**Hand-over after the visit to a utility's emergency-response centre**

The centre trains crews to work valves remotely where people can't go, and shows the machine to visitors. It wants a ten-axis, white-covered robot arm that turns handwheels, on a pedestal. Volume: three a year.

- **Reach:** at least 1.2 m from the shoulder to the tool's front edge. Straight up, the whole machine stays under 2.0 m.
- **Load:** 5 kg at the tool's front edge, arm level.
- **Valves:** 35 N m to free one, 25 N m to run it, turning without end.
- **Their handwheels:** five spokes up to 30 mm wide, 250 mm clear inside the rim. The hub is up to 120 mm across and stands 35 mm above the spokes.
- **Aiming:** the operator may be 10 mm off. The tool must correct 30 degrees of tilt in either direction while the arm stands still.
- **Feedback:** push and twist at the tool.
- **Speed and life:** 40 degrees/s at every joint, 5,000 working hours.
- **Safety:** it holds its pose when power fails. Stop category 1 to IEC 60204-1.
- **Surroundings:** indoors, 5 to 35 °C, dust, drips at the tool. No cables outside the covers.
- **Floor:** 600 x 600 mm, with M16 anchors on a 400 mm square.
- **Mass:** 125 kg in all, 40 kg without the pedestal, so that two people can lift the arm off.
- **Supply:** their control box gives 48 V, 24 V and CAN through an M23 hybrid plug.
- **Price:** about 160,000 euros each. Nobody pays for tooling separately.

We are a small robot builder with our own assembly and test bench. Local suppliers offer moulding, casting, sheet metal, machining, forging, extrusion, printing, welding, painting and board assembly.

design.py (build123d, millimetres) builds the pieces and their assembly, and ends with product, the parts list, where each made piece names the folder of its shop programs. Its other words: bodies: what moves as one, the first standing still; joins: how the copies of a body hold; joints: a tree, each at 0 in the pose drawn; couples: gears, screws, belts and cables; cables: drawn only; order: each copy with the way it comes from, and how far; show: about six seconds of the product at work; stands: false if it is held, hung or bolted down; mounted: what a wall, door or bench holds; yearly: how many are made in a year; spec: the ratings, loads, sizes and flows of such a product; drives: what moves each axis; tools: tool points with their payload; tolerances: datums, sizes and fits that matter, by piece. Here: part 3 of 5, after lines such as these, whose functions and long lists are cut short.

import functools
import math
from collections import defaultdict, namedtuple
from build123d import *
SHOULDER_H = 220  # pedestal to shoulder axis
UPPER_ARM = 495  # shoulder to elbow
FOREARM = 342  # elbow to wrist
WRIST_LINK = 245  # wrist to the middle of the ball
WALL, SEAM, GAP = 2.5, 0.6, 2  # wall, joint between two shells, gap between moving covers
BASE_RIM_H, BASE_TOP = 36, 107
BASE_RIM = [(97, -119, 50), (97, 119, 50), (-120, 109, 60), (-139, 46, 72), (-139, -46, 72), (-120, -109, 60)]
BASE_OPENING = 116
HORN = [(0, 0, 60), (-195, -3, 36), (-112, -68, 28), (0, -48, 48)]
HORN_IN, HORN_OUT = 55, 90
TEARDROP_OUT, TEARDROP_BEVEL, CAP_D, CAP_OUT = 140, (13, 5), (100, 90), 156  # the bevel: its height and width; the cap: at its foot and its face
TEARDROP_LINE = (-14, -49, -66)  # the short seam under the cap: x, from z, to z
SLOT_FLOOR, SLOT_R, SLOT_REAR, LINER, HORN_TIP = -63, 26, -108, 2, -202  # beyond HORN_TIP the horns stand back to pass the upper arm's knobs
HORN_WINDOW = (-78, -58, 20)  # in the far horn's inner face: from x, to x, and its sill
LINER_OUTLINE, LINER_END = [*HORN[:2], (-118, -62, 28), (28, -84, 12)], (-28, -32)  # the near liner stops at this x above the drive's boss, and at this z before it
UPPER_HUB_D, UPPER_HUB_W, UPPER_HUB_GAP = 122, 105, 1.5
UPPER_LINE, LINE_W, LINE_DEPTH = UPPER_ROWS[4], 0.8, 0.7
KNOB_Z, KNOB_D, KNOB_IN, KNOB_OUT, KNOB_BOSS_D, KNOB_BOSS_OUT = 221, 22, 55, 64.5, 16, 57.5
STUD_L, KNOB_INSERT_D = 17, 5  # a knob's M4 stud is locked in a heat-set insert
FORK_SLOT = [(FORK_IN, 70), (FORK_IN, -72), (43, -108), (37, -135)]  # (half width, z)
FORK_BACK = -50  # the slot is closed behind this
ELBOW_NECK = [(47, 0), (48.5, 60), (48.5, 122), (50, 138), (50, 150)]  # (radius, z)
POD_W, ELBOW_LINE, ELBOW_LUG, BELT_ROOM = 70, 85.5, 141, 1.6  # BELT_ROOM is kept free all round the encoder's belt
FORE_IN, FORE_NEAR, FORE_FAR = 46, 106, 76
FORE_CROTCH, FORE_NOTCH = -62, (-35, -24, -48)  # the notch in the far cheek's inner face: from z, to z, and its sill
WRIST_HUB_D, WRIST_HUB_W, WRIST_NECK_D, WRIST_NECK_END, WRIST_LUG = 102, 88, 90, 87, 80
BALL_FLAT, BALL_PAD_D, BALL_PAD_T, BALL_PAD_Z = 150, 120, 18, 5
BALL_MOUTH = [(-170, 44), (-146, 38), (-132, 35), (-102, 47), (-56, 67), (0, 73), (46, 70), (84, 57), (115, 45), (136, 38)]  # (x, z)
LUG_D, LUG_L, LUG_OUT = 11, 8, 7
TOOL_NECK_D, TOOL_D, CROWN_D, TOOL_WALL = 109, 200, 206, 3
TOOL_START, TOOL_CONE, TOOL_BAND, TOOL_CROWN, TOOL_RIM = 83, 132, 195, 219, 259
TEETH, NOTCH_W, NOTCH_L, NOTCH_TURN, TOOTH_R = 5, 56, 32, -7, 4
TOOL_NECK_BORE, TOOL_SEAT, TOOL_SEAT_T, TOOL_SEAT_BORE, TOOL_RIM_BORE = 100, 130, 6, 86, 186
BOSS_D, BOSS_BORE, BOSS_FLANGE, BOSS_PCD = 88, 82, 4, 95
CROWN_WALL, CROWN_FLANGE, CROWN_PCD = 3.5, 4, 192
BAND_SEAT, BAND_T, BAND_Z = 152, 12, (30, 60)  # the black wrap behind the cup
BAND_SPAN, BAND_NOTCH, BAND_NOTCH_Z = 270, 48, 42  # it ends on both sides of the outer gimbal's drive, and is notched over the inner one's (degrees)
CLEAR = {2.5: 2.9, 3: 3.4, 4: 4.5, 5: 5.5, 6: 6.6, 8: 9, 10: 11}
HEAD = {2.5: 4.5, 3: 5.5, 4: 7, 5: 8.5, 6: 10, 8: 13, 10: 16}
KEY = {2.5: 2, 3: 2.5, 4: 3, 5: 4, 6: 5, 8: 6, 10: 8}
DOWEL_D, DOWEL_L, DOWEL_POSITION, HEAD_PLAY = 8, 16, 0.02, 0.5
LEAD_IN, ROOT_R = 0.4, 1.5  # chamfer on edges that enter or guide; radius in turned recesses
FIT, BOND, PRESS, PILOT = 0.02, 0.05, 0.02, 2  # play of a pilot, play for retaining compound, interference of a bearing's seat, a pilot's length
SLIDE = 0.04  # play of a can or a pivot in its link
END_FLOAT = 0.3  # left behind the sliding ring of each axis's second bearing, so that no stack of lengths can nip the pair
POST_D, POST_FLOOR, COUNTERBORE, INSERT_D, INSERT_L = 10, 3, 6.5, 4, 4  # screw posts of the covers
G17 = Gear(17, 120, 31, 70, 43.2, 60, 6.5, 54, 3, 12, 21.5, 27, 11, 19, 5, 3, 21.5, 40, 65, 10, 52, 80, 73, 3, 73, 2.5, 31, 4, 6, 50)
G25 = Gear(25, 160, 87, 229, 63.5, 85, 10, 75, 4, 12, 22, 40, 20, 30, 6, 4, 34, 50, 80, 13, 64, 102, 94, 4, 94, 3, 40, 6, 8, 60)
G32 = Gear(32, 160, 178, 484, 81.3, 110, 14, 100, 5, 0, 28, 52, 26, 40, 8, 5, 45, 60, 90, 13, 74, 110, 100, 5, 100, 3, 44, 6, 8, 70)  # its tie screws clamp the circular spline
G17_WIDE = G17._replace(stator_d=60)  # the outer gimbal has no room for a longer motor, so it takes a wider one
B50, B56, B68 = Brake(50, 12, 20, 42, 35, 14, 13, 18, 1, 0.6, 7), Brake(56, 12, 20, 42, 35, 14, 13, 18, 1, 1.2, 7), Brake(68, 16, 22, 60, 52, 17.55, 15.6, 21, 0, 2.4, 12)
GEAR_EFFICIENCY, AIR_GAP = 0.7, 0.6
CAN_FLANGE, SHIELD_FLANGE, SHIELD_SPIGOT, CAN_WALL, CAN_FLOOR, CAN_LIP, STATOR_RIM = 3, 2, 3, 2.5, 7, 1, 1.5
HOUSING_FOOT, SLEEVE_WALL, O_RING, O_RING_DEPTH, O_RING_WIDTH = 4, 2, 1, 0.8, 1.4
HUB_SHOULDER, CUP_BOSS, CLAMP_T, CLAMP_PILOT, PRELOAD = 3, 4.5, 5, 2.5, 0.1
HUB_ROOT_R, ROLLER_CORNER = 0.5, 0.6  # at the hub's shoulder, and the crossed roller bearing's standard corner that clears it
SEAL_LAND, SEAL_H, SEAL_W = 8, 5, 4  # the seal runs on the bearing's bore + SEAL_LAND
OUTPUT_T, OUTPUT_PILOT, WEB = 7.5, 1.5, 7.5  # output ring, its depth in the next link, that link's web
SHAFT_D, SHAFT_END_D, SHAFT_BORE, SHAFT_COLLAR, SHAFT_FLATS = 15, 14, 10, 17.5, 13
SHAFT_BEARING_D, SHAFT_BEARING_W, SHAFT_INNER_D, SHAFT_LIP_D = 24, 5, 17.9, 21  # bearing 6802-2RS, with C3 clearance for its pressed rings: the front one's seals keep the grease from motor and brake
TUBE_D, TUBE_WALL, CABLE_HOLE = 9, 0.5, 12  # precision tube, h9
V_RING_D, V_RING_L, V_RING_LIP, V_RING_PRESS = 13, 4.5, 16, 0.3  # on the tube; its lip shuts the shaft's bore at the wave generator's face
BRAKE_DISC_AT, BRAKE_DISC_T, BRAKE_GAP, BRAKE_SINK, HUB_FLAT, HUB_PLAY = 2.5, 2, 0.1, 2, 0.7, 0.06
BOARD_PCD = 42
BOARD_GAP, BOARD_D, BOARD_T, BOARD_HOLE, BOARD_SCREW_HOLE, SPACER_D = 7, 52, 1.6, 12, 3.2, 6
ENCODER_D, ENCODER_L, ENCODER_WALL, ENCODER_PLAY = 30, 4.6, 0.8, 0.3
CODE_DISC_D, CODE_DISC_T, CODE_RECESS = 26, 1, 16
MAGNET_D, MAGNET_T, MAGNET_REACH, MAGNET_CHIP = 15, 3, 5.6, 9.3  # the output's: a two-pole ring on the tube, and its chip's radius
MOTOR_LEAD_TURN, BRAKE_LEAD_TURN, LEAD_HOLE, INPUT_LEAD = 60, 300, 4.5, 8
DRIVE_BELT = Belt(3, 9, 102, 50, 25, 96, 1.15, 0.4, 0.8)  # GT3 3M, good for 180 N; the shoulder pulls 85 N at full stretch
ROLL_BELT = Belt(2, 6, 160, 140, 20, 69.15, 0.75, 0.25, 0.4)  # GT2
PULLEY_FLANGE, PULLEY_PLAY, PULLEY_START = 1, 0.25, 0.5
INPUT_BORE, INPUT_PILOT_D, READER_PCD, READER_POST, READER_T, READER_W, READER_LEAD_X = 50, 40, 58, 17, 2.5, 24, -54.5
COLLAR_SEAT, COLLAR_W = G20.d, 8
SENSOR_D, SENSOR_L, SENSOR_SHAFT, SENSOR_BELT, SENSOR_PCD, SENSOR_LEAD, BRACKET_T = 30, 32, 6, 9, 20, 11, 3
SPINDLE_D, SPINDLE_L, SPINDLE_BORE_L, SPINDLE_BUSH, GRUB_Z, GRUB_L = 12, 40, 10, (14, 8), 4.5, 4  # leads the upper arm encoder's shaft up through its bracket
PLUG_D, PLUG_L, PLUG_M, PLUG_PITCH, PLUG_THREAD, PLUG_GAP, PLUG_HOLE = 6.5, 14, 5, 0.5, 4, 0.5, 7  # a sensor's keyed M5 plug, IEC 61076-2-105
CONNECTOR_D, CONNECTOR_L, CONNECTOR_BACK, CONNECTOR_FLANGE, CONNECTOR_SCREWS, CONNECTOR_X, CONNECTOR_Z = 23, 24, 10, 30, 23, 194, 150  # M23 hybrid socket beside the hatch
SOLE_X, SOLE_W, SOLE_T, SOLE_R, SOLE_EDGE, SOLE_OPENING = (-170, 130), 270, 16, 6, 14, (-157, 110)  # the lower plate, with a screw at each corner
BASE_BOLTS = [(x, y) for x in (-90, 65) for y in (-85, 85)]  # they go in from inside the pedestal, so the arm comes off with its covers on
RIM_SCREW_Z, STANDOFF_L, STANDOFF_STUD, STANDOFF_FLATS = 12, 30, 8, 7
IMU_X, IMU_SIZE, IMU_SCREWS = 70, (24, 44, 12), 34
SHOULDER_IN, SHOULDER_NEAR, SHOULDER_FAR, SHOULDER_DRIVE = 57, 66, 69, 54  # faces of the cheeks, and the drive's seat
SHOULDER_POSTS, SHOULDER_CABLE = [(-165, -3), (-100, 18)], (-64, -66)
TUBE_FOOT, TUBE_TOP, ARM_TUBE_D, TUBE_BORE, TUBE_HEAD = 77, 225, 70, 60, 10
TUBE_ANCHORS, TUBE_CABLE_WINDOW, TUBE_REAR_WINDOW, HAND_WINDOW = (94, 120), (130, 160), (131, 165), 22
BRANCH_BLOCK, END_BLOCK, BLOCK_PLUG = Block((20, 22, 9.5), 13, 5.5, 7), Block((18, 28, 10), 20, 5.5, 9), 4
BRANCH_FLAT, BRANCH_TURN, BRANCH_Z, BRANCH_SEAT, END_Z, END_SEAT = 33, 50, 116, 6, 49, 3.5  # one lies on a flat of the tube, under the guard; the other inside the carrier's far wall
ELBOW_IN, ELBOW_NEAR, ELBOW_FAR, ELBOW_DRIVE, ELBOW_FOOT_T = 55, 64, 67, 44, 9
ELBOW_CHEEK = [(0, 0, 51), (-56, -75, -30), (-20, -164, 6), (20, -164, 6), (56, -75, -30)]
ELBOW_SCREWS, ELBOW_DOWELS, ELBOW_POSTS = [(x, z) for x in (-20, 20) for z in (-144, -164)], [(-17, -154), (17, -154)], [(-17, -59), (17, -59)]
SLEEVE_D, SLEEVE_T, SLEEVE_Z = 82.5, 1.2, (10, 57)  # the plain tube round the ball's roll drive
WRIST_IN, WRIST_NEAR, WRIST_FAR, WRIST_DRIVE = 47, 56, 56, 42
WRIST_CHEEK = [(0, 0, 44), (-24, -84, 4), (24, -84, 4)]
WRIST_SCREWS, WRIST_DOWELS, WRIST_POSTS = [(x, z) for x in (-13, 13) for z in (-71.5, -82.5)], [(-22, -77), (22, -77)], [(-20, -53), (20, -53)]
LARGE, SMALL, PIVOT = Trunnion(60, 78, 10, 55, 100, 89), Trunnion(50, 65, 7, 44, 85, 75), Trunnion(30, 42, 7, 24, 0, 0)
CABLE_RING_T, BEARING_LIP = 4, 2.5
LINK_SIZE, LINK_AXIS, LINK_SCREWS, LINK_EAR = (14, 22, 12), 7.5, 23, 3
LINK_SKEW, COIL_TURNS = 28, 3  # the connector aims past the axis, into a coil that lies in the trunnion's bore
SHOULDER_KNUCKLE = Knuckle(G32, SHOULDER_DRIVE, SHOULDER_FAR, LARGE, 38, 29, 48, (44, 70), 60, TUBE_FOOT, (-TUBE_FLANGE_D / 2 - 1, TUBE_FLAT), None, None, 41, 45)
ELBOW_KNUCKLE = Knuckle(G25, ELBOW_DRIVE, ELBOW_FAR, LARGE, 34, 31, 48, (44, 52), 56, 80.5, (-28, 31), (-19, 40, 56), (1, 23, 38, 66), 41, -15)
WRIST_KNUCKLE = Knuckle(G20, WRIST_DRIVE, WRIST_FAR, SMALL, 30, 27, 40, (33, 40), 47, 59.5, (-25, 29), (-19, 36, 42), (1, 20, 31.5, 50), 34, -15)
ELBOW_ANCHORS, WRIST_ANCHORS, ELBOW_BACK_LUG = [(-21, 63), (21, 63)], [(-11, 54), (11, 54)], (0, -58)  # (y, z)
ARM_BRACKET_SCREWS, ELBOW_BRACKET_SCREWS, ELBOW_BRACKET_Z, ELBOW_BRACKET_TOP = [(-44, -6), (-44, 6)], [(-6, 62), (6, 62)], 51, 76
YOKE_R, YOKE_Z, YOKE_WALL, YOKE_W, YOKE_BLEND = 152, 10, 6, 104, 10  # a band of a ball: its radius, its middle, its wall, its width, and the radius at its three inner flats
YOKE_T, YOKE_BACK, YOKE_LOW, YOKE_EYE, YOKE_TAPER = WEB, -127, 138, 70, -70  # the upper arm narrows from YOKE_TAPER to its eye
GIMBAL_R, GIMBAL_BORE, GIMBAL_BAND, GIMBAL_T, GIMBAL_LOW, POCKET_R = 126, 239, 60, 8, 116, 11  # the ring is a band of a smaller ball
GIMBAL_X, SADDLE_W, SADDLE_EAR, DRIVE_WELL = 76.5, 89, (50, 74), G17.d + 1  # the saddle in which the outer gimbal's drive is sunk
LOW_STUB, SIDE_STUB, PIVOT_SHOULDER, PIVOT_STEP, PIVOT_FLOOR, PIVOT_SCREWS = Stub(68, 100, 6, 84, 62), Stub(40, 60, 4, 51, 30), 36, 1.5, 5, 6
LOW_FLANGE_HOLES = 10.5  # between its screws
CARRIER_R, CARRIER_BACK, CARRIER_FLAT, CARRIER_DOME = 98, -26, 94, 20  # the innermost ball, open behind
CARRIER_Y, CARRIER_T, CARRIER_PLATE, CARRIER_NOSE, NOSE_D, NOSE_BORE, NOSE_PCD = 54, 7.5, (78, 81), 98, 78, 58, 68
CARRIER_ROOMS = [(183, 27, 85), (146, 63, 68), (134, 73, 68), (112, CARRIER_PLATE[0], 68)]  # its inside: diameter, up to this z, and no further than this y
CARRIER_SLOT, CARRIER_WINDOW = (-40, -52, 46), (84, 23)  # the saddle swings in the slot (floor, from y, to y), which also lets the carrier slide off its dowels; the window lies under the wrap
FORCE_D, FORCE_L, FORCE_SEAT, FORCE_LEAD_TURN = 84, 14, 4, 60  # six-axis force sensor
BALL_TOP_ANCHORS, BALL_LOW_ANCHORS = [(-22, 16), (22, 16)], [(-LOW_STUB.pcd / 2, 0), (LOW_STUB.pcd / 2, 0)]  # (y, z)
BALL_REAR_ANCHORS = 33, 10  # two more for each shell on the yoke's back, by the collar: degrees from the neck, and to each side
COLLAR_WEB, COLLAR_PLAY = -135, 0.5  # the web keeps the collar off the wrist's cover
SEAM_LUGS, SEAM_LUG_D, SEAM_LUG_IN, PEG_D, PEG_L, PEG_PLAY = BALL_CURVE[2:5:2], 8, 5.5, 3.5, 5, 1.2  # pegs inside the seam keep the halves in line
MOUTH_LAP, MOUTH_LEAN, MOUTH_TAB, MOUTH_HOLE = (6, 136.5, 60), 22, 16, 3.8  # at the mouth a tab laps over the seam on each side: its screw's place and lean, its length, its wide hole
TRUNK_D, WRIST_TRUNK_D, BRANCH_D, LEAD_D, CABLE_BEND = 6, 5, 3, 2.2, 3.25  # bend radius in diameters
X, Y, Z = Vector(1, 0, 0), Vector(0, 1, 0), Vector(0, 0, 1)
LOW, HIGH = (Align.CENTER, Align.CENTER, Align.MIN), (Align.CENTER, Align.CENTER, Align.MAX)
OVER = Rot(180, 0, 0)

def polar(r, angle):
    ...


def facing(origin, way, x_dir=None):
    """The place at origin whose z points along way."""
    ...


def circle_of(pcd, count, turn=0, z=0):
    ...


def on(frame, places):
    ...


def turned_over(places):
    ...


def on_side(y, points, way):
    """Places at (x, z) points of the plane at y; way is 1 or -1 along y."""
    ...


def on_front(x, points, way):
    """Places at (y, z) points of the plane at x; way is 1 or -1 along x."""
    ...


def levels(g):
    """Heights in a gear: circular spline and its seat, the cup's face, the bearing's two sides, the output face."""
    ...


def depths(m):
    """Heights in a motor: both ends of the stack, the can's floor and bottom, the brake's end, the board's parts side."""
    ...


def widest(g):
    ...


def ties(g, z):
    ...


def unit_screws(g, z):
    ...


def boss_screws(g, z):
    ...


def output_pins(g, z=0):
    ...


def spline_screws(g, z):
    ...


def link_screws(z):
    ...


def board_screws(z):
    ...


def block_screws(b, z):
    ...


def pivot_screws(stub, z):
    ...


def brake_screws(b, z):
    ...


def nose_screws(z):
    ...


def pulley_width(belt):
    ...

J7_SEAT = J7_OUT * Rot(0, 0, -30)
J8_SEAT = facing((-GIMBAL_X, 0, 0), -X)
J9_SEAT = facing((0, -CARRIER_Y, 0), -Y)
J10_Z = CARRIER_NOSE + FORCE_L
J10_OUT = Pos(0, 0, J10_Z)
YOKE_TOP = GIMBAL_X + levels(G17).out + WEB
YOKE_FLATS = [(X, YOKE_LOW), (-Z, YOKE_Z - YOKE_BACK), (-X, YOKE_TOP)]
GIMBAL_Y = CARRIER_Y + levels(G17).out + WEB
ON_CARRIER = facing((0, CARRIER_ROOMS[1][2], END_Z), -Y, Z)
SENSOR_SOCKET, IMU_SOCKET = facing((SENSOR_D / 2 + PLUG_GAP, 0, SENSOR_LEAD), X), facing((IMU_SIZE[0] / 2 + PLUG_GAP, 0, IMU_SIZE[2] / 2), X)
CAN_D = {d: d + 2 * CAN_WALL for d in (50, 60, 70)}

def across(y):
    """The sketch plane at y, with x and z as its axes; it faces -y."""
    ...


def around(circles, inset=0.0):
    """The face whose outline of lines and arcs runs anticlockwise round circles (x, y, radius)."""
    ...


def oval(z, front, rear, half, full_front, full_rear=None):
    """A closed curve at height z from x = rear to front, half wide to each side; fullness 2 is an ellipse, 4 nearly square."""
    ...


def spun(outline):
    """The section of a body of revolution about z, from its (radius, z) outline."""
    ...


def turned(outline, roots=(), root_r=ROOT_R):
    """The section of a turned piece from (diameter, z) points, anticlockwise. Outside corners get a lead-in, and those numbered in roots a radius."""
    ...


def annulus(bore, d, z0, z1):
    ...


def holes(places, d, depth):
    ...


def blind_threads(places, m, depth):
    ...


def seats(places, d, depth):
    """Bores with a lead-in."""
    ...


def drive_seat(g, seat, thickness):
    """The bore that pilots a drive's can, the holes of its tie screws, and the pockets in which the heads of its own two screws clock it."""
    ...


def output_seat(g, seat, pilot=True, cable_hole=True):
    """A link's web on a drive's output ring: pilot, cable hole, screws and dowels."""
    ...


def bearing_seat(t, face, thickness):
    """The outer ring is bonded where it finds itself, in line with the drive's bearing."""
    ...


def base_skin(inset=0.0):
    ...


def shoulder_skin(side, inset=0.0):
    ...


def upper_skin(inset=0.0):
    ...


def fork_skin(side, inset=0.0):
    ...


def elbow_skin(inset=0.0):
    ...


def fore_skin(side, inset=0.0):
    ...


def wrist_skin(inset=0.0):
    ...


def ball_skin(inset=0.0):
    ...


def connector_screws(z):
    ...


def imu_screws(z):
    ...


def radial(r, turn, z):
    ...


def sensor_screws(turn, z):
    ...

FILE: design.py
LOW_PIVOT, SIDE_PIVOT = facing((YOKE_LOW, 0, 0), X), facing((0, GIMBAL_Y, 0), Y)


def pivot_seat(stub, face, thickness):
    seats([face], stub.neck, thickness)
    holes(on(face, pivot_screws(stub, 0)), 3, thickness)


def rear_anchors(way):
    """On the round of the yoke's back, for the lower (way 1) or the upper shell."""
    (back, out), (ahead, aside) = (polar(1, angle) for angle in BALL_REAR_ANCHORS)
    normals = [Vector(way * out * ahead, side * aside, -back * ahead) for side in (-1, 1)]
    return [facing(Z * YOKE_Z + normal * YOKE_R, normal, Y.cross(normal)) for normal in normals]


def yoke_quarter(way, far):
    """A quarter of the hollow ball, turned about the way that its flat looks; far is that flat's distance from the middle."""
    plane = Plane(Z * YOKE_Z, x_dir=Y, z_dir=Y.cross(way))
    with BuildSketch() as inside:
        Circle(YOKE_R - YOKE_WALL)
        Rectangle(2 * YOKE_R, far - YOKE_T, align=Align.MIN, mode=Mode.INTERSECT)
        fillet(inside.vertices().group_by(Axis.Y)[-1].sort_by(Axis.X)[-1], YOKE_BLEND)
    with BuildPart() as quarter:
        with BuildSketch(plane):
            Circle(YOKE_R)
            Rectangle(2 * YOKE_R, far, align=Align.MIN, mode=Mode.INTERSECT)
            add(inside.sketch, mode=Mode.SUBTRACT)
        revolve(axis=Axis(plane.origin, way))
        for side in (-1, 1):
            split(bisect_by=Plane(plane.origin, z_dir=way + plane.z_dir * side))
    return quarter.part


def make_yoke():
    """A broad, ball-shaped bow from the neck to both pivots of the gimbal ring."""
    with BuildPart() as yoke:
        for way, far in YOKE_FLATS:
            add(yoke_quarter(way, far))
        with BuildPart(mode=Mode.INTERSECT):
            taper, back = (0, YOKE_TAPER, YOKE_W / 2), (0, -YOKE_R, YOKE_W / 2)
            extrude(Plane.YZ * around([(0, 0, YOKE_W / 2), back]), amount=YOKE_R)
            extrude(Plane.YZ * around([(0, 0, YOKE_EYE / 2), taper, back, taper]), amount=-YOKE_R)
        drive_seat(G17, J7_SEAT, YOKE_T)
        output_seat(G17, J8_SEAT, pilot=False)
        pivot_seat(LOW_STUB, LOW_PIVOT, YOKE_T)
        holes(on_front(-YOKE_TOP, BALL_TOP_ANCHORS, -1) + rear_anchors(1) + rear_anchors(-1), 3, YOKE_T)
    return yoke.part


def gimbal_blank():
    """The gimbal ring as turned: as wide as its ears, and bored to inside its saddle."""
    with BuildPart() as blank:
        Sphere(GIMBAL_R)
        Box(2 * GIMBAL_R + 1, 2 * GIMBAL_R + 1, SADDLE_EAR[1], mode=Mode.INTERSECT)
        Cone(GIMBAL_X - GIMBAL_T - 1, GIMBAL_X - 2 * GIMBAL_T, SADDLE_EAR[1] / 2, align=HIGH, mode=Mode.SUBTRACT)
        Hole(GIMBAL_X - 2 * GIMBAL_T)
    return blank.part

def make_gimbal_ring():
    """A ball-shaped band that swings inside the yoke, with a flat at each pivot."""
    with BuildPart() as ring:
        Sphere(GIMBAL_R, rotation=(0, 0, 180))
        with Locations((GIMBAL_LOW, 0, 0)):
            Box(2 * GIMBAL_R, 2 * GIMBAL_Y, GIMBAL_BAND, align=(Align.MAX, Align.CENTER, Align.CENTER), mode=Mode.INTERSECT)
        with BuildSketch() as opening:
            Circle(GIMBAL_BORE / 2)
            with Locations((GIMBAL_LOW - GIMBAL_T, 0)):
                Rectangle(2 * GIMBAL_R, 2 * (GIMBAL_Y - WEB), align=(Align.MAX, Align.CENTER), mode=Mode.INTERSECT)
            with Locations((GIMBAL_T - GIMBAL_X, 0)):
                Rectangle(GIMBAL_R, SADDLE_W, align=(Align.MAX, Align.CENTER), mode=Mode.SUBTRACT)
            fillet(opening.vertices().sort_by_distance((0, 0))[2:], POCKET_R)
        extrude(amount=GIMBAL_BAND, both=True, mode=Mode.SUBTRACT)
        with Locations((-GIMBAL_X, 0, 0)):
            Box(GIMBAL_T, *SADDLE_EAR, align=(Align.MIN, Align.CENTER, Align.CENTER))
        rods([J8_SEAT], DRIVE_WELL, GIMBAL_R, Mode.SUBTRACT)
        drive_seat(G17_WIDE, J8_SEAT, GIMBAL_T)
        holes(on(J8_SEAT, ties(G17, 0)[1::3]), CLEAR[3], 2 * GIMBAL_R)  # the driver reaches two tie screws through the band, and four past it
        bearing_seat(PIVOT, facing((GIMBAL_LOW, 0, 0), X), GIMBAL_T)
        output_seat(G17, J9_SEAT, pilot=False)
        pivot_seat(SIDE_STUB, SIDE_PIVOT, WEB)
    return ring.part


def make_pivot(lower):
    """A short, dished trunnion. The lower one carries the ball's shell on its ring flange."""
    stub, reach = (LOW_STUB, YOKE_LOW - GIMBAL_LOW) if lower else (SIDE_STUB, GIMBAL_Y - CARRIER_FLAT)
    neck, top, end, floor = stub.neck - SLIDE, stub.thickness, -reach - PIVOT.race_w, PIVOT_FLOOR - reach
    with BuildPart() as pivot:
        revolve(turned([
            (PIVOT.bore, end), (PIVOT.d - FIT, end), (PIVOT.d - FIT, END_FLOAT - reach), (PIVOT_SHOULDER, END_FLOAT - reach), (PIVOT_SHOULDER, PIVOT_STEP - reach), (neck, PIVOT_STEP - reach),
            (neck, 0), (stub.flange, 0), (stub.flange, top), (stub.dish, top), (stub.dish, floor), (PIVOT.bore, floor)]), Axis.Z)
        holes(pivot_screws(stub, top), CLEAR[3], top)
        if lower:
            holes([place for k, place in enumerate(circle_of(stub.pcd, PIVOT_SCREWS, 90, top)) if k % 3], LOW_FLANGE_HOLES, top)
            holes([Pos(z, y, top) for y, z in BALL_LOW_ANCHORS], 3, top)
    return pivot.part


def carrier_blank():
    """The carrier as turned: ball, the wrap's seat, dome and nose."""
    rear, shoulder, top, bore = -G17.d / 2, BAND_Z[0], CARRIER_PLATE[1], NOSE_BORE / 2
    ends = [(math.sqrt(CARRIER_R ** 2 - z ** 2), z) for z in (shoulder, rear)]
    with BuildPart() as blank:
        with BuildSketch(Plane.XZ) as section:
            with BuildLine():
                Polyline(ends[0], (BAND_SEAT / 2, shoulder), (BAND_SEAT / 2, top), (NOSE_D / 2, top), (NOSE_D / 2, CARRIER_NOSE), (bore, CARRIER_NOSE), (bore, 0), (NOSE_D / 2, rear), ends[1])
                ThreePointArc(ends[1], (CARRIER_R, 0), ends[0])
            make_face()
            fillet(section.vertices().sort_by_distance((BAND_SEAT / 2, top))[0], CARRIER_DOME)
            chamfer(section.vertices().group_by(Axis.Y)[-1], LEAD_IN)
        revolve(axis=Axis.Z)
    return blank.part


def carrier_room(d, top, y0, y1):
    """A pocket from the carrier's back, round but for its flats at y0 and y1."""
    with BuildSketch() as room:
        Circle(d / 2)
        with Locations((0, y0)):
            Rectangle(2 * d, y1 - y0, align=(Align.CENTER, Align.MIN), mode=Mode.INTERSECT)
        fillet([corner for edge in room.edges().filter_by(GeomType.LINE) for corner in edge.vertices()], POCKET_R)
    extrude(Pos(0, 0, top) * room.sketch, amount=-2 * CARRIER_R, mode=Mode.SUBTRACT)


def make_carrier():
    """The round housing in the middle of the gimbal. It carries the tool's drive on its nose, and the inner gimbal's on a wall across it."""
    under, wall, (floor, y0, y1) = CARRIER_PLATE[0], CARRIER_T - CARRIER_Y, CARRIER_SLOT
    with BuildPart() as carrier:
        add(carrier_blank())
        split(bisect_by=Plane.XY.offset(CARRIER_BACK))
        split(bisect_by=across(CARRIER_FLAT))
        for d, top, flat in CARRIER_ROOMS:
            carrier_room(d, top, wall, flat)
        carrier_room(*CARRIER_ROOMS[0][:2], -CARRIER_R, -CARRIER_Y)
        with Locations((0, wall, 0)):
            Box(SADDLE_EAR[0], CARRIER_T, G17.d / 2, align=(Align.CENTER, Align.MAX, Align.MAX))
        with BuildSketch():
            with Locations((floor, y0)):
                RectangleRounded(CARRIER_R, y1 - y0, POCKET_R, align=(Align.MAX, Align.MIN))
        extrude(amount=CARRIER_R, both=True, mode=Mode.SUBTRACT)
        with BuildSketch(across(-CARRIER_Y)):
            with Locations((0, sum(BAND_Z) / 2)):
                RectangleRounded(*CARRIER_WINDOW, POCKET_R)
        extrude(amount=CARRIER_R, mode=Mode.SUBTRACT)
        rods([J9_SEAT], DRIVE_WELL, CARRIER_R, Mode.SUBTRACT)
        holes(nose_screws(CARRIER_NOSE), CLEAR[4], CARRIER_NOSE - under)
        holes(circle_of(NOSE_PCD, 1, FORCE_LEAD_TURN, CARRIER_NOSE), PLUG_HOLE, CARRIER_NOSE - under)  # passes the force sensor's plug
        holes(on(ON_CARRIER, block_screws(END_BLOCK, 0)), CLEAR[3], END_SEAT)
        holes(on(ON_CARRIER, block_screws(END_BLOCK, -END_SEAT)), COUNTERBORE, BAND_T)
        drive_seat(G17, J9_SEAT, CARRIER_T)
        holes(on(J9_SEAT, ties(G17, -2 * CARRIER_T)), CLEAR[4], 2 * CARRIER_R)  # the driver reaches the tie screws through the far wall
        bearing_seat(PIVOT, facing((0, CARRIER_FLAT, 0), Y), CARRIER_FLAT - CARRIER_ROOMS[0][2])
    return carrier.part


def make_neck_band():
    """A thick strip of sponge rubber, wrapped round the carrier behind the cup."""
    (low, top), d = BAND_Z, BAND_SEAT + 2 * BAND_T
    with BuildPart() as band:
        revolve(Rot(0, 0, -BAND_SPAN / 2) * annulus(BAND_SEAT, d, low, top), Axis.Z, BAND_SPAN)
        revolve(Rot(0, 0, -90 - BAND_NOTCH / 2) * annulus(NOSE_D, 2 * d, low, BAND_NOTCH_Z), Axis.Z, BAND_NOTCH, mode=Mode.SUBTRACT)
    return band.part


# ======================================================================================================== the valve cup
def make_tool_boss():
    """A hat over the tool's drive; it stands in the middle of the cup, and shuts the drive's bore against drips."""
    out, flange, rim = J10_Z + levels(G17).out, TOOL_SEAT + BOSS_FLANGE, TOOL_NECK_D - 2 * TOOL_WALL - FIT
    with BuildPart() as boss:
        revolve(turned([(BOSS_BORE, TOOL_SEAT), (rim, TOOL_SEAT), (rim, flange), (BOSS_D, flange), (BOSS_D, out + WEB), (0, out + WEB), (0, out - OUTPUT_PILOT), (BOSS_BORE, out - OUTPUT_PILOT)]), Axis.Z)
        output_seat(G17, J10_OUT, cable_hole=False)
        holes(circle_of(BOSS_PCD, 8, z=flange), CLEAR[3], BOSS_FLANGE)
    return boss.part


def make_tool_cone():
    pilot, seat, slope = TOOL_NECK_D - 2 * TOOL_WALL, TOOL_SEAT - TOOL_SEAT_T, (TOOL_BAND - TOOL_CONE) / (TOOL_D - TOOL_NECK_D)
    throat = TOOL_CONE + 1
    with BuildPart() as cone:
        revolve(turned([
            (TOOL_NECK_BORE, TOOL_START), (TOOL_NECK_D, TOOL_START), (TOOL_NECK_D, TOOL_CONE), (TOOL_D, TOOL_BAND), (TOOL_D, TOOL_CROWN), (TOOL_RIM_BORE, TOOL_CROWN),
            (TOOL_RIM_BORE, throat + slope * (TOOL_RIM_BORE - pilot)), (pilot, throat), (pilot, TOOL_SEAT), (TOOL_SEAT_BORE, TOOL_SEAT), (TOOL_SEAT_BORE, seat), (TOOL_NECK_BORE, seat)]), Axis.Z)
        holes(circle_of(BOSS_PCD, 8, z=TOOL_SEAT), 3, TOOL_SEAT_T)
        blind_threads(crown_screws(TOOL_CROWN), 3, 7.5)
    return cone.part


def crown_screws(z):
    return circle_of(CROWN_PCD, 2 * TEETH, NOTCH_TURN - 90 + 90 / TEETH, z)


def make_tool_crown():
    """Its notches take the spokes of a valve's handwheel."""
    bore, pilot, wall, flange = TOOL_RIM_BORE - 4, TOOL_RIM_BORE - 0.08, CROWN_D - 2 * CROWN_WALL, TOOL_CROWN + CROWN_FLANGE
    with BuildPart() as notch:
        with BuildSketch(Plane.YZ) as outline:
            Rectangle(NOTCH_W, 2 * NOTCH_L)
            Rectangle(NOTCH_W + 3 * TOOTH_R, NOTCH_L, align=(Align.CENTER, Align.MIN))
            fillet(outline.vertices().group_by(Axis.Y)[1].sort_by(Axis.X)[1:3], TOOTH_R)
        extrude(amount=NOTCH_W / 4, both=True)
    with BuildPart() as crown:
        revolve(turned([(bore, TOOL_CROWN - PILOT), (pilot, TOOL_CROWN - PILOT), (pilot, TOOL_CROWN), (CROWN_D, TOOL_CROWN), (CROWN_D, TOOL_RIM), (wall, TOOL_RIM), (wall, flange), (bore, flange)]), Axis.Z)
        with Locations((0, 0, TOOL_RIM)):
            with PolarLocations(CROWN_D / 2, TEETH, NOTCH_TURN - 90):
                add(notch.part, mode=Mode.SUBTRACT)
        holes(crown_screws(flange), CLEAR[3], CROWN_FLANGE)
    return crown.part


# ======================================================================================================== covers, cut from the skin
def rods(places, d, length, mode=Mode.ADD):
    with Locations(*places):
        Cylinder(d / 2, length, align=LOW, mode=mode)


def hollow(skin, room, posts=()):
    """A closed casing; posts rise from their places to its wall, and are solid."""
    with BuildPart() as casing:
        add(skin)
        with BuildPart(mode=Mode.SUBTRACT):
            add(room)
            if posts:
                rods(posts, POST_D, BALL_FLAT, Mode.SUBTRACT)
    return casing.part


def part_at(way):
    """Keeps the half on that side of the seam."""
    split(bisect_by=Plane(way * SEAM / 2, z_dir=way))


def screw_wells(posts):
    """The screws go in from outside, down the posts."""
    rods(posts, CLEAR[3], POST_FLOOR, Mode.SUBTRACT)
    rods([post * Pos(0, 0, POST_FLOOR) for post in posts], COUNTERBORE, BALL_FLAT, Mode.SUBTRACT)


def insert_holes(posts):
    rods(posts, INSERT_D, INSERT_L + 2, Mode.SUBTRACT)


def rim_screws(y):
    return [facing((x, math.copysign(y, side), RIM_SCREW_Z), Y * math.copysign(1, side)) for x, side in BASE_BOLTS]


STANDOFF_END = SOLE_W / 2 + STANDOFF_L
BASE_HALF = BASE_RIM[1][1] + BASE_RIM[1][2]


def make_base_cover():
    with BuildPart() as cover:
        add(hollow(base_skin(), base_skin(WALL)))
        holes([Pos(0, 0, BASE_TOP)], BASE_OPENING, 4 * WALL)
        rods(rim_screws(STANDOFF_END), POST_D, BASE_HALF - STANDOFF_END - 1)
        holes(rim_screws(BASE_HALF), CLEAR[4], 2 * WALL)
    return cover.part


def shoulder_slot(grow):
    """The room that the upper arm swings in."""
    with BuildPart() as slot:
        with BuildSketch(Plane.YZ):
            with Locations((0, SLOT_FLOOR - grow)):
                RectangleRounded(2 * (HORN_IN + grow), SHOULDER_H, SLOT_R + grow, align=(Align.CENTER, Align.MIN))
        extrude(amount=UPPER_ARM / 2, both=True)
        Cylinder(UPPER_HUB_D / 2 + UPPER_HUB_GAP + grow, 2 * (HORN_IN + grow), rotation=(90, 0, 0))
        for x, half in ((SLOT_REAR, HORN_IN), (HORN_TIP, KNOB_OUT + 1)):
            with Locations((x + grow, 0, 0)):
                Box(UPPER_ARM / 2, 2 * (half + grow), SHOULDER_H, align=(Align.MAX, Align.CENTER, Align.CENTER))
    return slot.part


def cheek_posts(side, points, near, far):
    return on_side(-near if side < 0 else far, points, side)


@functools.cache
def shoulder_casing(side):
    posts = cheek_posts(side, SHOULDER_POSTS, SHOULDER_NEAR, SHOULDER_FAR)
    with BuildPart() as casing:
        add(hollow(shoulder_skin(side) - shoulder_slot(0), shoulder_skin(side, WALL) - shoulder_slot(LINER), posts))
        part_at(Y * side)
        (insert_holes if side < 0 else screw_wells)(posts)
        if side < 0:
            x, z0, z1 = TEARDROP_LINE
            with Locations((x, LINE_DEPTH - TEARDROP_OUT, z0)):
                Box(LINE_W, WALL, z0 - z1, align=(Align.CENTER, Align.MAX, Align.MAX), mode=Mode.SUBTRACT)
        else:
            x0, x1, sill = HORN_WINDOW
            with Locations((x0, HORN_IN - 1, sill)):
                Box(x1 - x0, LINER + 6, HORN[0][2], align=Align.MIN, mode=Mode.SUBTRACT)
    return casing.part


def liner_zone(inset):
    """What the cheek would sweep away as the shell goes on over it."""
    with BuildPart() as zone:
        with BuildSketch(Plane.XZ):
            add(around(LINER_OUTLINE, WALL + inset))
        extrude(amount=SHOULDER_IN + 0.5, both=True)
        with BuildSketch(Plane.XZ):
            add(around(LINER_OUTLINE, WALL + inset))
            split(bisect_by=Plane.YZ.offset(HORN_TIP + LINER + 0.5), keep=Keep.BOTTOM)
        extrude(amount=KNOB_OUT + LINER + 1.5, both=True)
    return zone.part


def make_shoulder_shell(side):
    with BuildPart() as shell:
        add(shoulder_casing(side))
        add(liner_zone(SEAM / 2), mode=Mode.SUBTRACT)
    return shell.part


def make_horn_liner(side):
    """The horn's inner face, and the floor under the upper arm."""
    with BuildPart() as liner:
        add(shoulder_casing(side))
        add(liner_zone(1.5 * SEAM), mode=Mode.INTERSECT)
        rods(on_side(0, [(0, 0)], side), G32.d + SEAM if side < 0 else LARGE.race_d - 2 * BEARING_LIP, HORN_OUT, Mode.SUBTRACT)
        rods(on_side(0, SHOULDER_POSTS, side), COUNTERBORE, HORN_OUT, Mode.SUBTRACT)
        if side < 0:
            with Locations((LINER_END[0], 0, LINER_END[1])):
                Box(G32.d, HORN_OUT, G32.d, align=(Align.MIN, Align.MAX, Align.MIN), mode=Mode.SUBTRACT)
    return liner.part


def barrel_openings(k):
    """A pitch joint's barrel passes its drive on the near side and its trunnion on the far one."""
    rods(on_side(0, [(0, 0)], -1), widest(k.gear) + GAP, k.far, Mode.SUBTRACT)
    rods(on_side(0, [(0, 0)], 1), k.trunnion.d + 2 * (BEARING_LIP + GAP), k.far, Mode.SUBTRACT)


def upper_posts():
    return [radial(ARM_TUBE_D / 2, 180, z) for z in TUBE_ANCHORS]


def knob_places(y):
    return [facing((0, side * y, KNOB_Z), Y * side) for side in (-1, 1)]


@functools.cache
def upper_casing():
    z, front, rear, half, *fullness = UPPER_LINE
    with BuildPart() as casing:
        add(hollow(upper_skin(), upper_skin(WALL), upper_posts()))
        barrel_openings(SHOULDER_KNUCKLE)
        line = [oval(z, front + k, rear - k, half + k, *fullness) for k in (WALL, -LINE_DEPTH)]
        extrude(Face(line[0], line[1:]), amount=LINE_W / 2, both=True, mode=Mode.SUBTRACT)
        screw_wells(upper_posts())
    return casing.part


def make_upper_shell(way):
    """Front (way 1) or rear. Each has half of the two bosses that the knobs close over."""
    with BuildPart() as shell:
        add(upper_casing())
        part_at(X * way)
        with BuildPart():
            rods(knob_places(G25.d / 2), KNOB_BOSS_D, KNOB_BOSS_OUT - G25.d / 2)
            split(bisect_by=Plane(z_dir=X * way, origin=(0, 0, 0)))
        rods(knob_places(0), CLEAR[4], KNOB_OUT, Mode.SUBTRACT)
    return shell.part


def make_knob():
    """Screws down over the bosses of both upper arm shells; z = 0 is the face that bears on them."""
    top = KNOB_OUT - KNOB_BOSS_OUT
    with BuildPart() as knob:
        with Locations((0, 0, top)):
            Cylinder(KNOB_D / 2, KNOB_OUT - KNOB_IN, align=HIGH)
        fillet(knob.faces().sort_by(Axis.Z)[-1].edges(), 4)
        holes([Pos()], KNOB_BOSS_D + 0.4, KNOB_BOSS_OUT - KNOB_IN)
        rods([Pos()], KNOB_INSERT_D, INSERT_L + 1, Mode.SUBTRACT)
    return knob.part


def fork_slot(grow):
    """The room that the elbow swings in."""
    outline = [(half + grow, z - grow) for half, z in FORK_SLOT]
    with BuildPart() as slot:
        with BuildSketch(Plane.YZ.offset(FORK_BACK - grow)):
            Polygon(*outline[::-1], *[(-half, z) for half, z in outline], align=None)
        extrude(amount=UPPER_ARM / 4)
        with Locations((0, 0, outline[1][1])):
            Box(UPPER_ARM / 2, 2 * outline[0][0], UPPER_ARM / 2, align=LOW)
    return slot.part


def fork_shell(side, skin, slot, cheek, inner, posts):
    """One half of a fork's cover. Its inner wall is open where the cheek stands, so that it goes on over it."""
    with BuildPart() as shell:
        add(hollow(skin(side) - slot(0), skin(side, WALL) - slot(WALL), posts))
        part_at(Y * side)
        with BuildSketch(Plane.XZ):
            add(around(cheek, -1))
        extrude(amount=inner + WALL, both=True, mode=Mode.SUBTRACT)
        (insert_holes if side < 0 else screw_wells)(posts)
    return shell.part


def make_fork_shell(side):
    return fork_shell(side, fork_skin, fork_slot, ELBOW_CHEEK, ELBOW_IN, cheek_posts(side, ELBOW_POSTS, ELBOW_NEAR, ELBOW_FAR))


def wrist_slot(grow):
    with BuildPart() as slot:
        with Locations((0, 0, FORE_CROTCH - grow)):
            Box(FOREARM, 2 * (FORE_IN + grow), FOREARM, align=LOW)
    return slot.part


def make_forearm_shell(side):
    z0, z1, sill = FORE_NOTCH
    with BuildPart() as shell:
        add(fork_shell(side, fore_skin, wrist_slot, WRIST_CHEEK, WRIST_IN, cheek_posts(side, WRIST_POSTS, WRIST_NEAR, WRIST_FAR)))
        if side > 0:
            with Locations((sill, FORE_IN - 1, z0)):
                Box(-sill, WALL + 2, z1 - z0, align=(Align.MAX, Align.MIN, Align.MIN), mode=Mode.SUBTRACT)
    return shell.part


ELBOW_LUGS = [(side * (ELBOW_NECK[-1][0] + LUG_OUT - LUG_D / 2), ELBOW_LUG) for side in (-1, 1)] + [ELBOW_BACK_LUG]
WRIST_LUGS = [(side * (WRIST_NECK_D / 2 + LUG_OUT - LUG_D / 2), WRIST_LUG) for side in (-1, 1)]


def barrel_shell(way, skin, k, anchors, lugs):
    """The lower half (way 1) is screwed to the knuckle, and through the lugs at the seam to the upper one."""
    posts, ears = on_front(k.half, anchors, 1), on_front(0, lugs, way)
    with BuildPart() as shell:
        add(hollow(skin(), skin(WALL), posts))
        barrel_openings(k)
        screw_wells(posts)
        part_at(X * way)
        with BuildPart() as lug:
            rods(ears, LUG_D, LUG_L)
            chamfer([e for f in lug.faces().group_by(Axis.X)[-1 if way > 0 else 0] for e in f.edges()], 1)
        (screw_wells if way > 0 else insert_holes)(ears)
    return shell.part


def make_elbow_shell(way):
    r, belt = ELBOW_NECK[1][0], ROLL_BELT
    with BuildPart() as shell:
        add(barrel_shell(way, elbow_skin, ELBOW_KNUCKLE, ELBOW_ANCHORS, ELBOW_LUGS))
        with BuildSketch(Plane.XY.offset(ELBOW_BRACKET_Z + SENSOR_L + SENSOR_BELT)):
            add(around([(0, 0, pitch_r(belt, belt.large)), (belt.centres, 0, pitch_r(belt, belt.small))], -belt.back - BELT_ROOM))
        extrude(amount=belt.width / 2 + BELT_ROOM, both=True, mode=Mode.SUBTRACT)
        with BuildPart(mode=Mode.SUBTRACT):  # the line round the neck stops at the pod
            revolve(annulus(2 * (r - LINE_DEPTH), 2 * r + 1, ELBOW_LINE, ELBOW_LINE + LINE_W), Axis.Z)
            Box(FOREARM, POD_W + 1, FOREARM, align=(Align.MIN, Align.CENTER, Align.CENTER), mode=Mode.SUBTRACT)
    return shell.part


def make_wrist_shell(way):
    with BuildPart() as shell:
        add(barrel_shell(way, wrist_skin, WRIST_KNUCKLE, WRIST_ANCHORS, WRIST_LUGS))
        holes([Pos(0, 0, WRIST_LUG + LUG_D)], SLEEVE_D + 1.5, 2 * LUG_D)  # the lugs stand clear of the sleeve that turns between them
    return shell.part


def ball_posts(way):
    pole = on_front(YOKE_LOW + LOW_STUB.thickness, BALL_LOW_ANCHORS, 1) if way > 0 else on_front(-YOKE_TOP, BALL_TOP_ANCHORS, -1)
    return pole + rear_anchors(way)


def mouth_laps():
    """Where the upper shell's tabs lie on the lower one's bosses; their screws are driven through the mouth."""
    x, y, z = MOUTH_LAP
    return [Pos(x, side * y, z) * Rot(side * MOUTH_LEAN, 0, 0) for side in (-1, 1)]


def seam_lugs(way):
    return on_front(0, [(side * r * (1 - SEAM_LUG_IN / math.hypot(r, z)), z * (1 - SEAM_LUG_IN / math.hypot(r, z))) for r, z in SEAM_LUGS for side in (-1, 1)], way)


def make_ball_shell(way):
    """Lower (way 1) or upper half. It is screwed on at its pole and by the collar, pegged to the other half along the seam, and screwed to it at the mouth.
    A web in the collar lies round the roll drive's housing. The mouth is cut back above and below, where the tool swings."""
    (x0, _), (x1, _) = BALL_MOUTH[0], BALL_MOUTH[-1]
    with BuildPart() as room:
        add(ball_skin(WALL))
        revolve(annulus(G17.d + 2 * COLLAR_PLAY, 2 * BALL_FLAT, COLLAR_WEB, COLLAR_WEB + WALL), Axis.Z, mode=Mode.SUBTRACT)
        for side, lap in zip((-1, 1), mouth_laps()):  # the boss, or the tab's root, runs out to the wall
            with Locations(lap * Pos(0 if way > 0 else POST_D / 2 - MOUTH_TAB, side * POST_D / 2, -LUG_L / 2 * (way > 0))):
                Box(POST_D, 2 * POST_D, LUG_L if way > 0 else 2 * POST_FLOOR, mode=Mode.SUBTRACT)
    with BuildPart() as shell:
        add(hollow(ball_skin(), room.part, ball_posts(way)))
        part_at(X * way)
        rods(seam_lugs(way), SEAM_LUG_D, LUG_L)
        if way > 0:
            rods(seam_lugs(-way), PEG_D, PEG_L)
            insert_holes(turned_over(mouth_laps()))
        else:
            rods(seam_lugs(way), PEG_D + PEG_PLAY, LUG_L, Mode.SUBTRACT)
            for lap in mouth_laps():
                extrude(lap * around([(0, 0, POST_D / 2), (POST_D / 2 - MOUTH_TAB, 0, POST_D / 2)]), amount=POST_FLOOR)
            rods(mouth_laps(), MOUTH_HOLE, POST_FLOOR, Mode.SUBTRACT)
        with BuildSketch(Plane.XZ):
            with BuildLine():
                Polyline(BALL_MOUTH[-1], (x1, BALL_FLAT), (x0, BALL_FLAT), *BALL_MOUTH[:3])
                Spline(*BALL_MOUTH[2:])
            make_face()
        extrude(amount=WRIST_LINK, both=True, mode=Mode.SUBTRACT)
        screw_wells(ball_posts(way))
    return shell.part


# ======================================================================================================== bought parts
def make_screw(m, length):
    tip = 0.12 * m
    with BuildPart() as screw:
        revolve(spun([(0, -length), (m / 2 - tip, -length), (m / 2, tip - length), (m / 2, 0), (HEAD[m] / 2, 0), (HEAD[m] / 2, 0.9 * m), (HEAD[m] / 2 - 0.08 * m, m), (0, m)]), Axis.Z)
        hex_socket(KEY[m], m, 0.55 * m)
    return screw.part


def hex_socket(flats, z, depth):
    with BuildSketch() as socket:
        RegularPolygon(flats / 2, 6, major_radius=False)
    extrude(Pos(0, 0, z) * socket.sketch, amount=-depth, mode=Mode.SUBTRACT)


def make_button_screw(m, length):
    """ISO 7380"""
    head = [(0.95, 0), (0.95, 0.075), (0.85, 0.225), (0.65, 0.425), (0.4, 0.55), (0, 0.55)]  # in diameters
    with BuildPart() as screw:
        revolve(spun([(0, -length), (0.375 * m, -length), (m / 2, m / 8 - length), (m / 2, 0), *((r * m, z * m) for r, z in head)]), Axis.Z)
        hex_socket(KEY[m] - 0.5, 0.55 * m, 0.325 * m)
    return screw.part


def make_set_screw():
    with BuildPart() as screw:
        add(make_pin(3, -GRUB_L, 0))
        hex_socket(1.5, 0, GRUB_L / 2)
    return screw.part


def make_pin(d, z0, z1):
    with BuildPart() as pin:
        with Locations((0, 0, z0)):
            Cylinder(d / 2, z1 - z0, align=LOW)
        chamfer(pin.edges().filter_by(GeomType.CIRCLE), d / 10)
    return pin.part


def make_ring(bore, d, z0, z1):
    """Spacers, inserts and the like."""
    with BuildPart() as ring:
        revolve(annulus(bore, d, z0, z1), Axis.Z)
    return ring.part


def make_race(bore, d, z0, z1, corner=0.3):
    """A ring of a rolling bearing; the rollers aren't drawn."""
    with BuildPart() as race:
        revolve(annulus(bore, d, z0, z1), Axis.Z)
        chamfer(race.edges().filter_by(GeomType.CIRCLE), corner)
    return race.part


def make_roller_race(g, outer):
    z = levels(g)
    return make_race(*((g.roller_pcd + 0.2, g.race_d) if outer else (g.bore, g.roller_pcd - 0.2)), z.race, z.top, ROLLER_CORNER)


def make_ball_race(bore, split_d, d, z0, z1, outer):
    """A ring of a deep-groove bearing. The row of balls is drawn as one bead on the inner ring"""
    with BuildPart() as race:
        add(make_race(*((split_d + 0.2, d) if outer else (bore, split_d)), z0, z1))
        with Locations((0, 0, (z0 + z1) / 2)):
            Torus((bore + d) / 4, (d - bore) / 8 + (0.1 if outer else 0), mode=Mode.SUBTRACT if outer else Mode.ADD)
    return race.part


def make_thin_race(t, outer):
    return make_ball_race(t.d, t.d + 2 * BEARING_LIP + 1, t.race_d, -t.race_w, 0, outer)


def make_shaft_race(outer):
    return make_ball_race(SHAFT_D, SHAFT_INNER_D, SHAFT_BEARING_D, 0, SHAFT_BEARING_W, outer)


def make_lip_seal(bore, d, z0, z1):
    r0, r1 = bore / 2, d / 2
    with BuildPart() as seal:
        revolve(spun([(r0, z0 + 1), (r0 + 1.2, z0), (r0 + 2, z1 - 1.2), (r1 - 1.2, z1 - 1.2), (r1 - 1.2, z0), (r1, z0), (r1, z1), (r0 + 1, z1)]), Axis.Z)
    return seal.part


def make_output_seal(g):
    top = levels(g).top + CLAMP_T
    return make_lip_seal(g.bore + SEAL_LAND, g.bore + SEAL_LAND + 2 * SEAL_H, top - SEAL_W, top)

def make_tube_seal():
    """A V-ring; z = 0 is the face that its lip runs on. It is drawn as stretched on the tube and pressed on that face."""
    bore, back, lip, press = TUBE_D / 2 - V_RING_PRESS / 2, V_RING_D / 2, V_RING_LIP / 2, -V_RING_PRESS
    with BuildPart() as seal:
        revolve(spun([(bore, V_RING_L), (bore, 1.2), (lip - 0.6, press), (lip, press), (lip, 0.3), (bore + 1.2, 2), (back, 2), (back, V_RING_L)]), Axis.Z)
    return seal.part


def make_o_ring(g):
    with BuildPart() as ring:
        Torus((g.spline_d + O_RING) / 2, O_RING / 2)
    return ring.part


def shaft_bore(z0, z1, d=SHAFT_END_D, flats=SHAFT_FLATS, mode=Mode.SUBTRACT):
    """A hub's bore for a shaft with two flats."""
    with BuildSketch() as bore:
        Circle(d / 2)
        Rectangle(flats, d, mode=Mode.INTERSECT)
    extrude(Pos(0, 0, z0) * bore.sketch, amount=z1 - z0, mode=mode)


def make_circular_spline(g):
    z = levels(g)
    with BuildPart() as spline:
        add(make_race(g.teeth_d + 0.1, g.spline_d, z.spline, z.seat))  # the fine teeth are drawn as smooth faces
        holes(spline_screws(g, z.seat) if g.spline_screws else circle_of(g.spline_pcd, 2 * g.screws, z=z.seat), CLEAR[g.spline_m], g.spline_w)
    return spline.part


def make_flexspline(g):
    z, r, wall, boss = levels(g), g.teeth_d / 2 - 0.1, 0.6, g.boss_d / 2
    with BuildPart() as cup:
        revolve(spun([
            (r - wall, z.spline), (r, z.spline), (r, z.cup - 2.5), (r - 2, z.cup - 0.5), (boss, z.cup - 0.5), (boss, z.cup), (g.boss_bore / 2, z.cup), (g.boss_bore / 2, z.cup - CUP_BOSS),
            (boss, z.cup - CUP_BOSS), (boss, z.cup - 0.5 - wall), (r - 2.2, z.cup - 0.5 - wall), (r - wall, z.cup - 2.7)]), Axis.Z)
        holes(boss_screws(g, z.cup), CLEAR[g.boss_m], CUP_BOSS)
        holes(output_pins(g, z.cup), g.pin_d, CUP_BOSS)
    return cup.part


def make_wave_generator(g):
    z, d = levels(g), g.teeth_d - 1.6
    with BuildPart() as plug:
        add(make_race(SHAFT_BORE, d, z.spline, z.seat))
        for low in (z.spline, z.seat - 1):  # between the races of its thin bearing
            revolve(annulus(0.8 * d, 0.92 * d, low, low + 1), Axis.Z, mode=Mode.SUBTRACT)
        shaft_bore(z.spline, z.seat)
    return plug.part


def make_stator(m):
    return make_race(m.gap_d + 1, m.d, depths(m).stack, depths(m).stack_top)


def make_windings(m):
    """The two end turns, potted through the stack."""
    z = depths(m)
    with BuildPart() as windings:
        revolve(annulus(m.gap_d, m.d - 2 * STATOR_RIM - 2, z.stack - m.overhang, z.stack_top + m.overhang), Axis.Z)
        fillet(windings.edges().filter_by(GeomType.CIRCLE), 1.5)
        revolve(annulus(m.gap_d + 1, m.d, z.stack, z.stack_top), Axis.Z, mode=Mode.SUBTRACT)
    return windings.part


def make_rotor(m):
    return make_race(m.rotor_bore, m.gap_d - 2 * AIR_GAP, depths(m).stack, depths(m).stack_top)


def make_brake(b):
    """Coil, springs, armature and cover plate. z = 0 lies on the can, and the spigot enters the bearing's seat. A brake behind a motor passes the board's screws and the motor's lead."""
    with BuildPart() as brake:
        add(make_race(b.bore, b.d, -b.length, 0))
        revolve(annulus(b.bore, SHAFT_BEARING_D - 2 * FIT, -CAN_LIP, CAN_LIP), Axis.Z)
        holes([Pos(0, 0, BRAKE_GAP - BRAKE_DISC_AT)], b.disc_d + 1, BRAKE_DISC_T + 2 * BRAKE_GAP)
        holes(brake_screws(b, 0), CLEAR[3], b.length)
        holes(brake_screws(b, BRAKE_SINK - b.length), HEAD[3] + HEAD_PLAY, BRAKE_SINK)
        if b.pcd == BOARD_PCD:
            holes(board_screws(0), BOARD_SCREW_HOLE, b.length)
            holes(circle_of(b.pcd, 1, MOTOR_LEAD_TURN), LEAD_HOLE, b.length)
    return brake.part


def make_brake_hub(b):
    """Bonded to the shaft. A small one lies against the bearing's inner ring; the large one stops at the end of the shaft's flats, 1 mm clear of the bearing and its seal."""
    with BuildPart() as hub:
        shaft_bore(b.hub_reach - b.length, b.hub_reach, b.hub_d, b.hub_d - 2 * HUB_FLAT, Mode.ADD)
        shaft_bore(-b.length, b.hub_reach, b.shaft_d, b.shaft_flats)
    return hub.part


def make_brake_disc(b):
    """Slides on its hub's flats, so that the armature presses it on the cover plate and it runs free when that lifts."""
    with BuildPart() as disc:
        with Locations((0, 0, -BRAKE_DISC_AT)):
            Cylinder(b.disc_d / 2, BRAKE_DISC_T, align=HIGH)
        shaft_bore(-b.length, 0, b.hub_d + HUB_PLAY, b.hub_d - 2 * HUB_FLAT + HUB_PLAY)
    return disc.part


def make_motor_encoder():
    """Its housing; z = 0 is the brake's end. It is bonded there, and its spigot shuts the brake's bore round the hub."""
    bore, room, spigot = B50.hub_d + 2 * ENCODER_PLAY, CODE_DISC_D + 2 * ENCODER_PLAY, B50.bore - BOND
    with BuildPart() as housing:
        revolve(annulus(bore, ENCODER_D, -ENCODER_L, 0), Axis.Z)
        revolve(annulus(bore, spigot, 0, ENCODER_WALL), Axis.Z)
        holes([Pos(0, 0, -ENCODER_WALL)], room, ENCODER_L - 2 * ENCODER_WALL)
    return housing.part


def make_code_disc():
    """Turns in the encoder's housing; the output's magnet lies in its recess."""
    recess = MAGNET_T + 0.5 - MAGNET_REACH
    with BuildPart() as disc:
        with Locations((0, 0, CAN_LIP)):
            Cylinder(B50.hub_d / 2, CAN_LIP + ENCODER_L, align=HIGH)
        with Locations((0, 0, -ENCODER_L / 2)):
            Cylinder(CODE_DISC_D / 2, CODE_DISC_T)
        holes([Pos(0, 0, recess)], CODE_RECESS, ENCODER_L)
        shaft_bore(-ENCODER_L, CAN_LIP)
    return disc.part


def make_socket(s):
    """A flat, keyed socket with its plug in it; its wires leave along x."""
    with BuildPart() as socket:
        Box(s.length, s.width, s.height, align=(Align.MAX, Align.CENTER, Align.MIN))
        with Locations(*((0, side * (s.width / 2 - 2), s.height) for side in (-1, 1))):
            Box(s.length / 2, 1.5, 0.5, align=(Align.MAX, Align.CENTER, Align.MAX), mode=Mode.SUBTRACT)
    return socket.part


def make_reader():
    with BuildPart() as reader:
        extrude(around([(0, 0, READER_W / 2), (0, READER_PCD / 2, 4)]) + around([(0, 0, READER_W / 2), (0, -READER_PCD / 2, 4)]), amount=-READER_T)
        holes([Pos()], CABLE_HOLE, READER_T)
        holes(circle_of(READER_PCD, 2, 90), BOARD_SCREW_HOLE, READER_T)
    return reader.part


def pitch_r(belt, teeth):
    return teeth * belt.pitch / (2 * math.pi)


def toothed(belt, teeth, width):
    """A pulley's teeth, about z = 0, with a groove on x."""
    tip, step = pitch_r(belt, teeth) - belt.land, 360 / teeth
    flanks = ((tip, -0.36), (tip - belt.depth - 0.1, -0.2), (tip - belt.depth - 0.1, 0.2), (tip, 0.36))
    with BuildSketch() as teeth_outline:
        Polygon(*[polar(r, (k + share) * step) for k in range(teeth) for r, share in flanks], align=None)
    extrude(teeth_outline.sketch, amount=width / 2, both=True)


def make_pulley(belt, teeth):
    """Only the small one has flanges, so that the slack belt slides off the large one."""
    face, rim = belt.width + 2 * PULLEY_PLAY, pitch_r(belt, teeth) + belt.back + 0.7
    with BuildPart() as pulley:
        toothed(belt, teeth, face if teeth == belt.small else pulley_width(belt))
        if teeth == belt.small:
            rods([Pos(0, 0, face / 2), Pos(0, 0, -face / 2) * OVER], 2 * rim, PULLEY_FLANGE)
        if belt is DRIVE_BELT:
            shaft_bore(-face, face)
        else:
            add(sensor_shaft(-face, face, BOND), mode=Mode.SUBTRACT)
    return pulley.part


def make_collar_pulley():
    with BuildPart() as collar:
        toothed(ROLL_BELT, ROLL_BELT.large, COLLAR_W)
        Hole((COLLAR_SEAT + BOND) / 2)
    return collar.part


def make_belt(belt):
    """Round its large pulley at the origin and its small one on -x."""
    r0, r1 = pitch_r(belt, belt.large), pitch_r(belt, belt.small)
    lean = math.degrees(math.asin((r0 - r1) / belt.centres))
    start, turn = Vector(polar(r0, 90 + lean)), Vector(polar(r1, 90 + lean)) - X * belt.centres
    line = Wire([Edge.make_three_point_arc(X * r0, Vector(polar(r0, 45)), start), Edge.make_line(start, turn), Edge.make_three_point_arc(turn, Vector(polar(r1, 175)) - X * belt.centres, -X * (belt.centres + r1))])
    flanks, half = ((-0.33, belt.land - 0.05), (-0.15, belt.land + belt.depth), (0.15, belt.land + belt.depth), (0.33, belt.land - 0.05)), belt.teeth // 2
    spots = [((k + share) / half, deep) for k in range(half + 1) for share, deep in flanks if 0 < k + share < half]
    inside = [line.position_at(s) + Z.cross(line.tangent_at(s)) * deep for s, deep in spots]
    with BuildPart() as loop:
        with BuildSketch():
            add(around([(0, 0, r0 + belt.back), (-belt.centres, 0, r1 + belt.back)]))
            Polygon(*inside, *[(p.X, -p.Y) for p in inside[::-1]], align=None, mode=Mode.SUBTRACT)
        extrude(amount=belt.width / 2, both=True)
    return loop.part


def sensor_shaft(z0, z1, play=0.0):
    with BuildPart() as shaft_end:
        with BuildSketch(Plane.XY.offset(z0)):
            Circle((SENSOR_SHAFT + play) / 2)
            split(bisect_by=Plane.YZ.offset((SENSOR_SHAFT + play - 1) / 2), keep=Keep.BOTTOM)
        extrude(amount=z1 - z0)
    return shaft_end.part


def make_sensor_shaft():
    with BuildPart() as shaft_end:
        rods([Pos(0, 0, SENSOR_L / 2)], SENSOR_SHAFT + 2, SENSOR_L / 2 + SENSOR_BELT - pulley_width(ROLL_BELT) / 2)
        add(sensor_shaft(SENSOR_L, SENSOR_L + SENSOR_BELT + pulley_width(ROLL_BELT) / 2))
    return shaft_end.part


def make_sensor():
    """An absolute encoder, with its socket on x."""
    with BuildPart() as sensor:
        revolve(turned([(0, 0), (SENSOR_D, 0), (SENSOR_D, SENSOR_L), (SENSOR_SHAFT + 2.1, SENSOR_L), (SENSOR_SHAFT + 2.1, SENSOR_L / 2), (0, SENSOR_L / 2)]), Axis.Z)
        rods([SENSOR_SOCKET * Pos(0, 0, -2 * PLUG_THREAD)], PLUG_M, 3 * PLUG_THREAD)
        holes(turned_over(sensor_screws(0, 0)), 3, 8)
    return sensor.part


def make_force_sensor():
    """Only its measuring half, on top, touches the drive."""
    with BuildPart() as sensor:
        revolve(turned([(NOSE_BORE, -FORCE_L), (FORCE_D, -FORCE_L), (FORCE_D, 0), (CAN_D[50], 0), (CAN_D[50], -FORCE_SEAT), (NOSE_BORE, -FORCE_SEAT)]), Axis.Z)
        holes(ties(G17, 0), CLEAR[3], FORCE_L)
        holes(ties(G17, -FORCE_SEAT), COUNTERBORE, FORCE_L)
        holes(unit_screws(G17, 0), HEAD[G17.unit_m] + HEAD_PLAY, G17.unit_m + HEAD_PLAY)
        holes(turned_over(circle_of(NOSE_PCD, 6, z=-FORCE_L)), 4, 7.5)
    return sensor.part


def make_imu():
    with BuildPart() as imu:
        Box(*IMU_SIZE, align=LOW)
        fillet(imu.edges().filter_by(Axis.Z), 3)
        holes(imu_screws(IMU_SIZE[2]), CLEAR[3], IMU_SIZE[2])
        rods([IMU_SOCKET * Pos(0, 0, -PLUG_GAP)], PLUG_M, PLUG_GAP + PLUG_THREAD)
    return imu.part


def make_connector():
    with BuildPart() as connector:
        with BuildSketch():
            RectangleRounded(CONNECTOR_FLANGE, CONNECTOR_FLANGE, 3)
        extrude(amount=3)
        rods([Pos(0, 0, -CONNECTOR_BACK)], CONNECTOR_D - 0.4, CONNECTOR_BACK + CONNECTOR_L)
        holes([Pos(0, 0, CONNECTOR_L)], CONNECTOR_D - 4, CONNECTOR_L / 2)
        holes(connector_screws(3), BOARD_SCREW_HOLE, 3)
    return connector.part


def make_harness_link():
    """Receptacle and plug, mated; its two ears stand diagonally."""
    with BuildPart() as link:
        Box(*LINK_SIZE, rotation=(0, 0, LINK_SKEW), align=LOW)
        chamfer(link.faces().sort_by(Axis.Z)[-1].edges(), 1)
        with BuildSketch():
            SlotCenterToCenter(LINK_SCREWS, COUNTERBORE)
        extrude(amount=LINK_EAR)
        holes(link_screws(LINK_EAR), BOARD_SCREW_HOLE, LINK_EAR)
    return link.part


def make_sensor_plug():
    with BuildPart() as plug:
        revolve(spun([(0, PLUG_THREAD), (PLUG_M / 2, PLUG_THREAD), (PLUG_M / 2, 0), (PLUG_D / 2, 0), (PLUG_D / 2, 0.7 * PLUG_L), (LEAD_D, PLUG_L), (0, PLUG_L)]), Axis.Z)
    return plug.part


def inlet(b):
    """Where the trunk's plug stands on a junction block."""
    return facing((-b.size[0] / 2, 0, b.axis), -X)
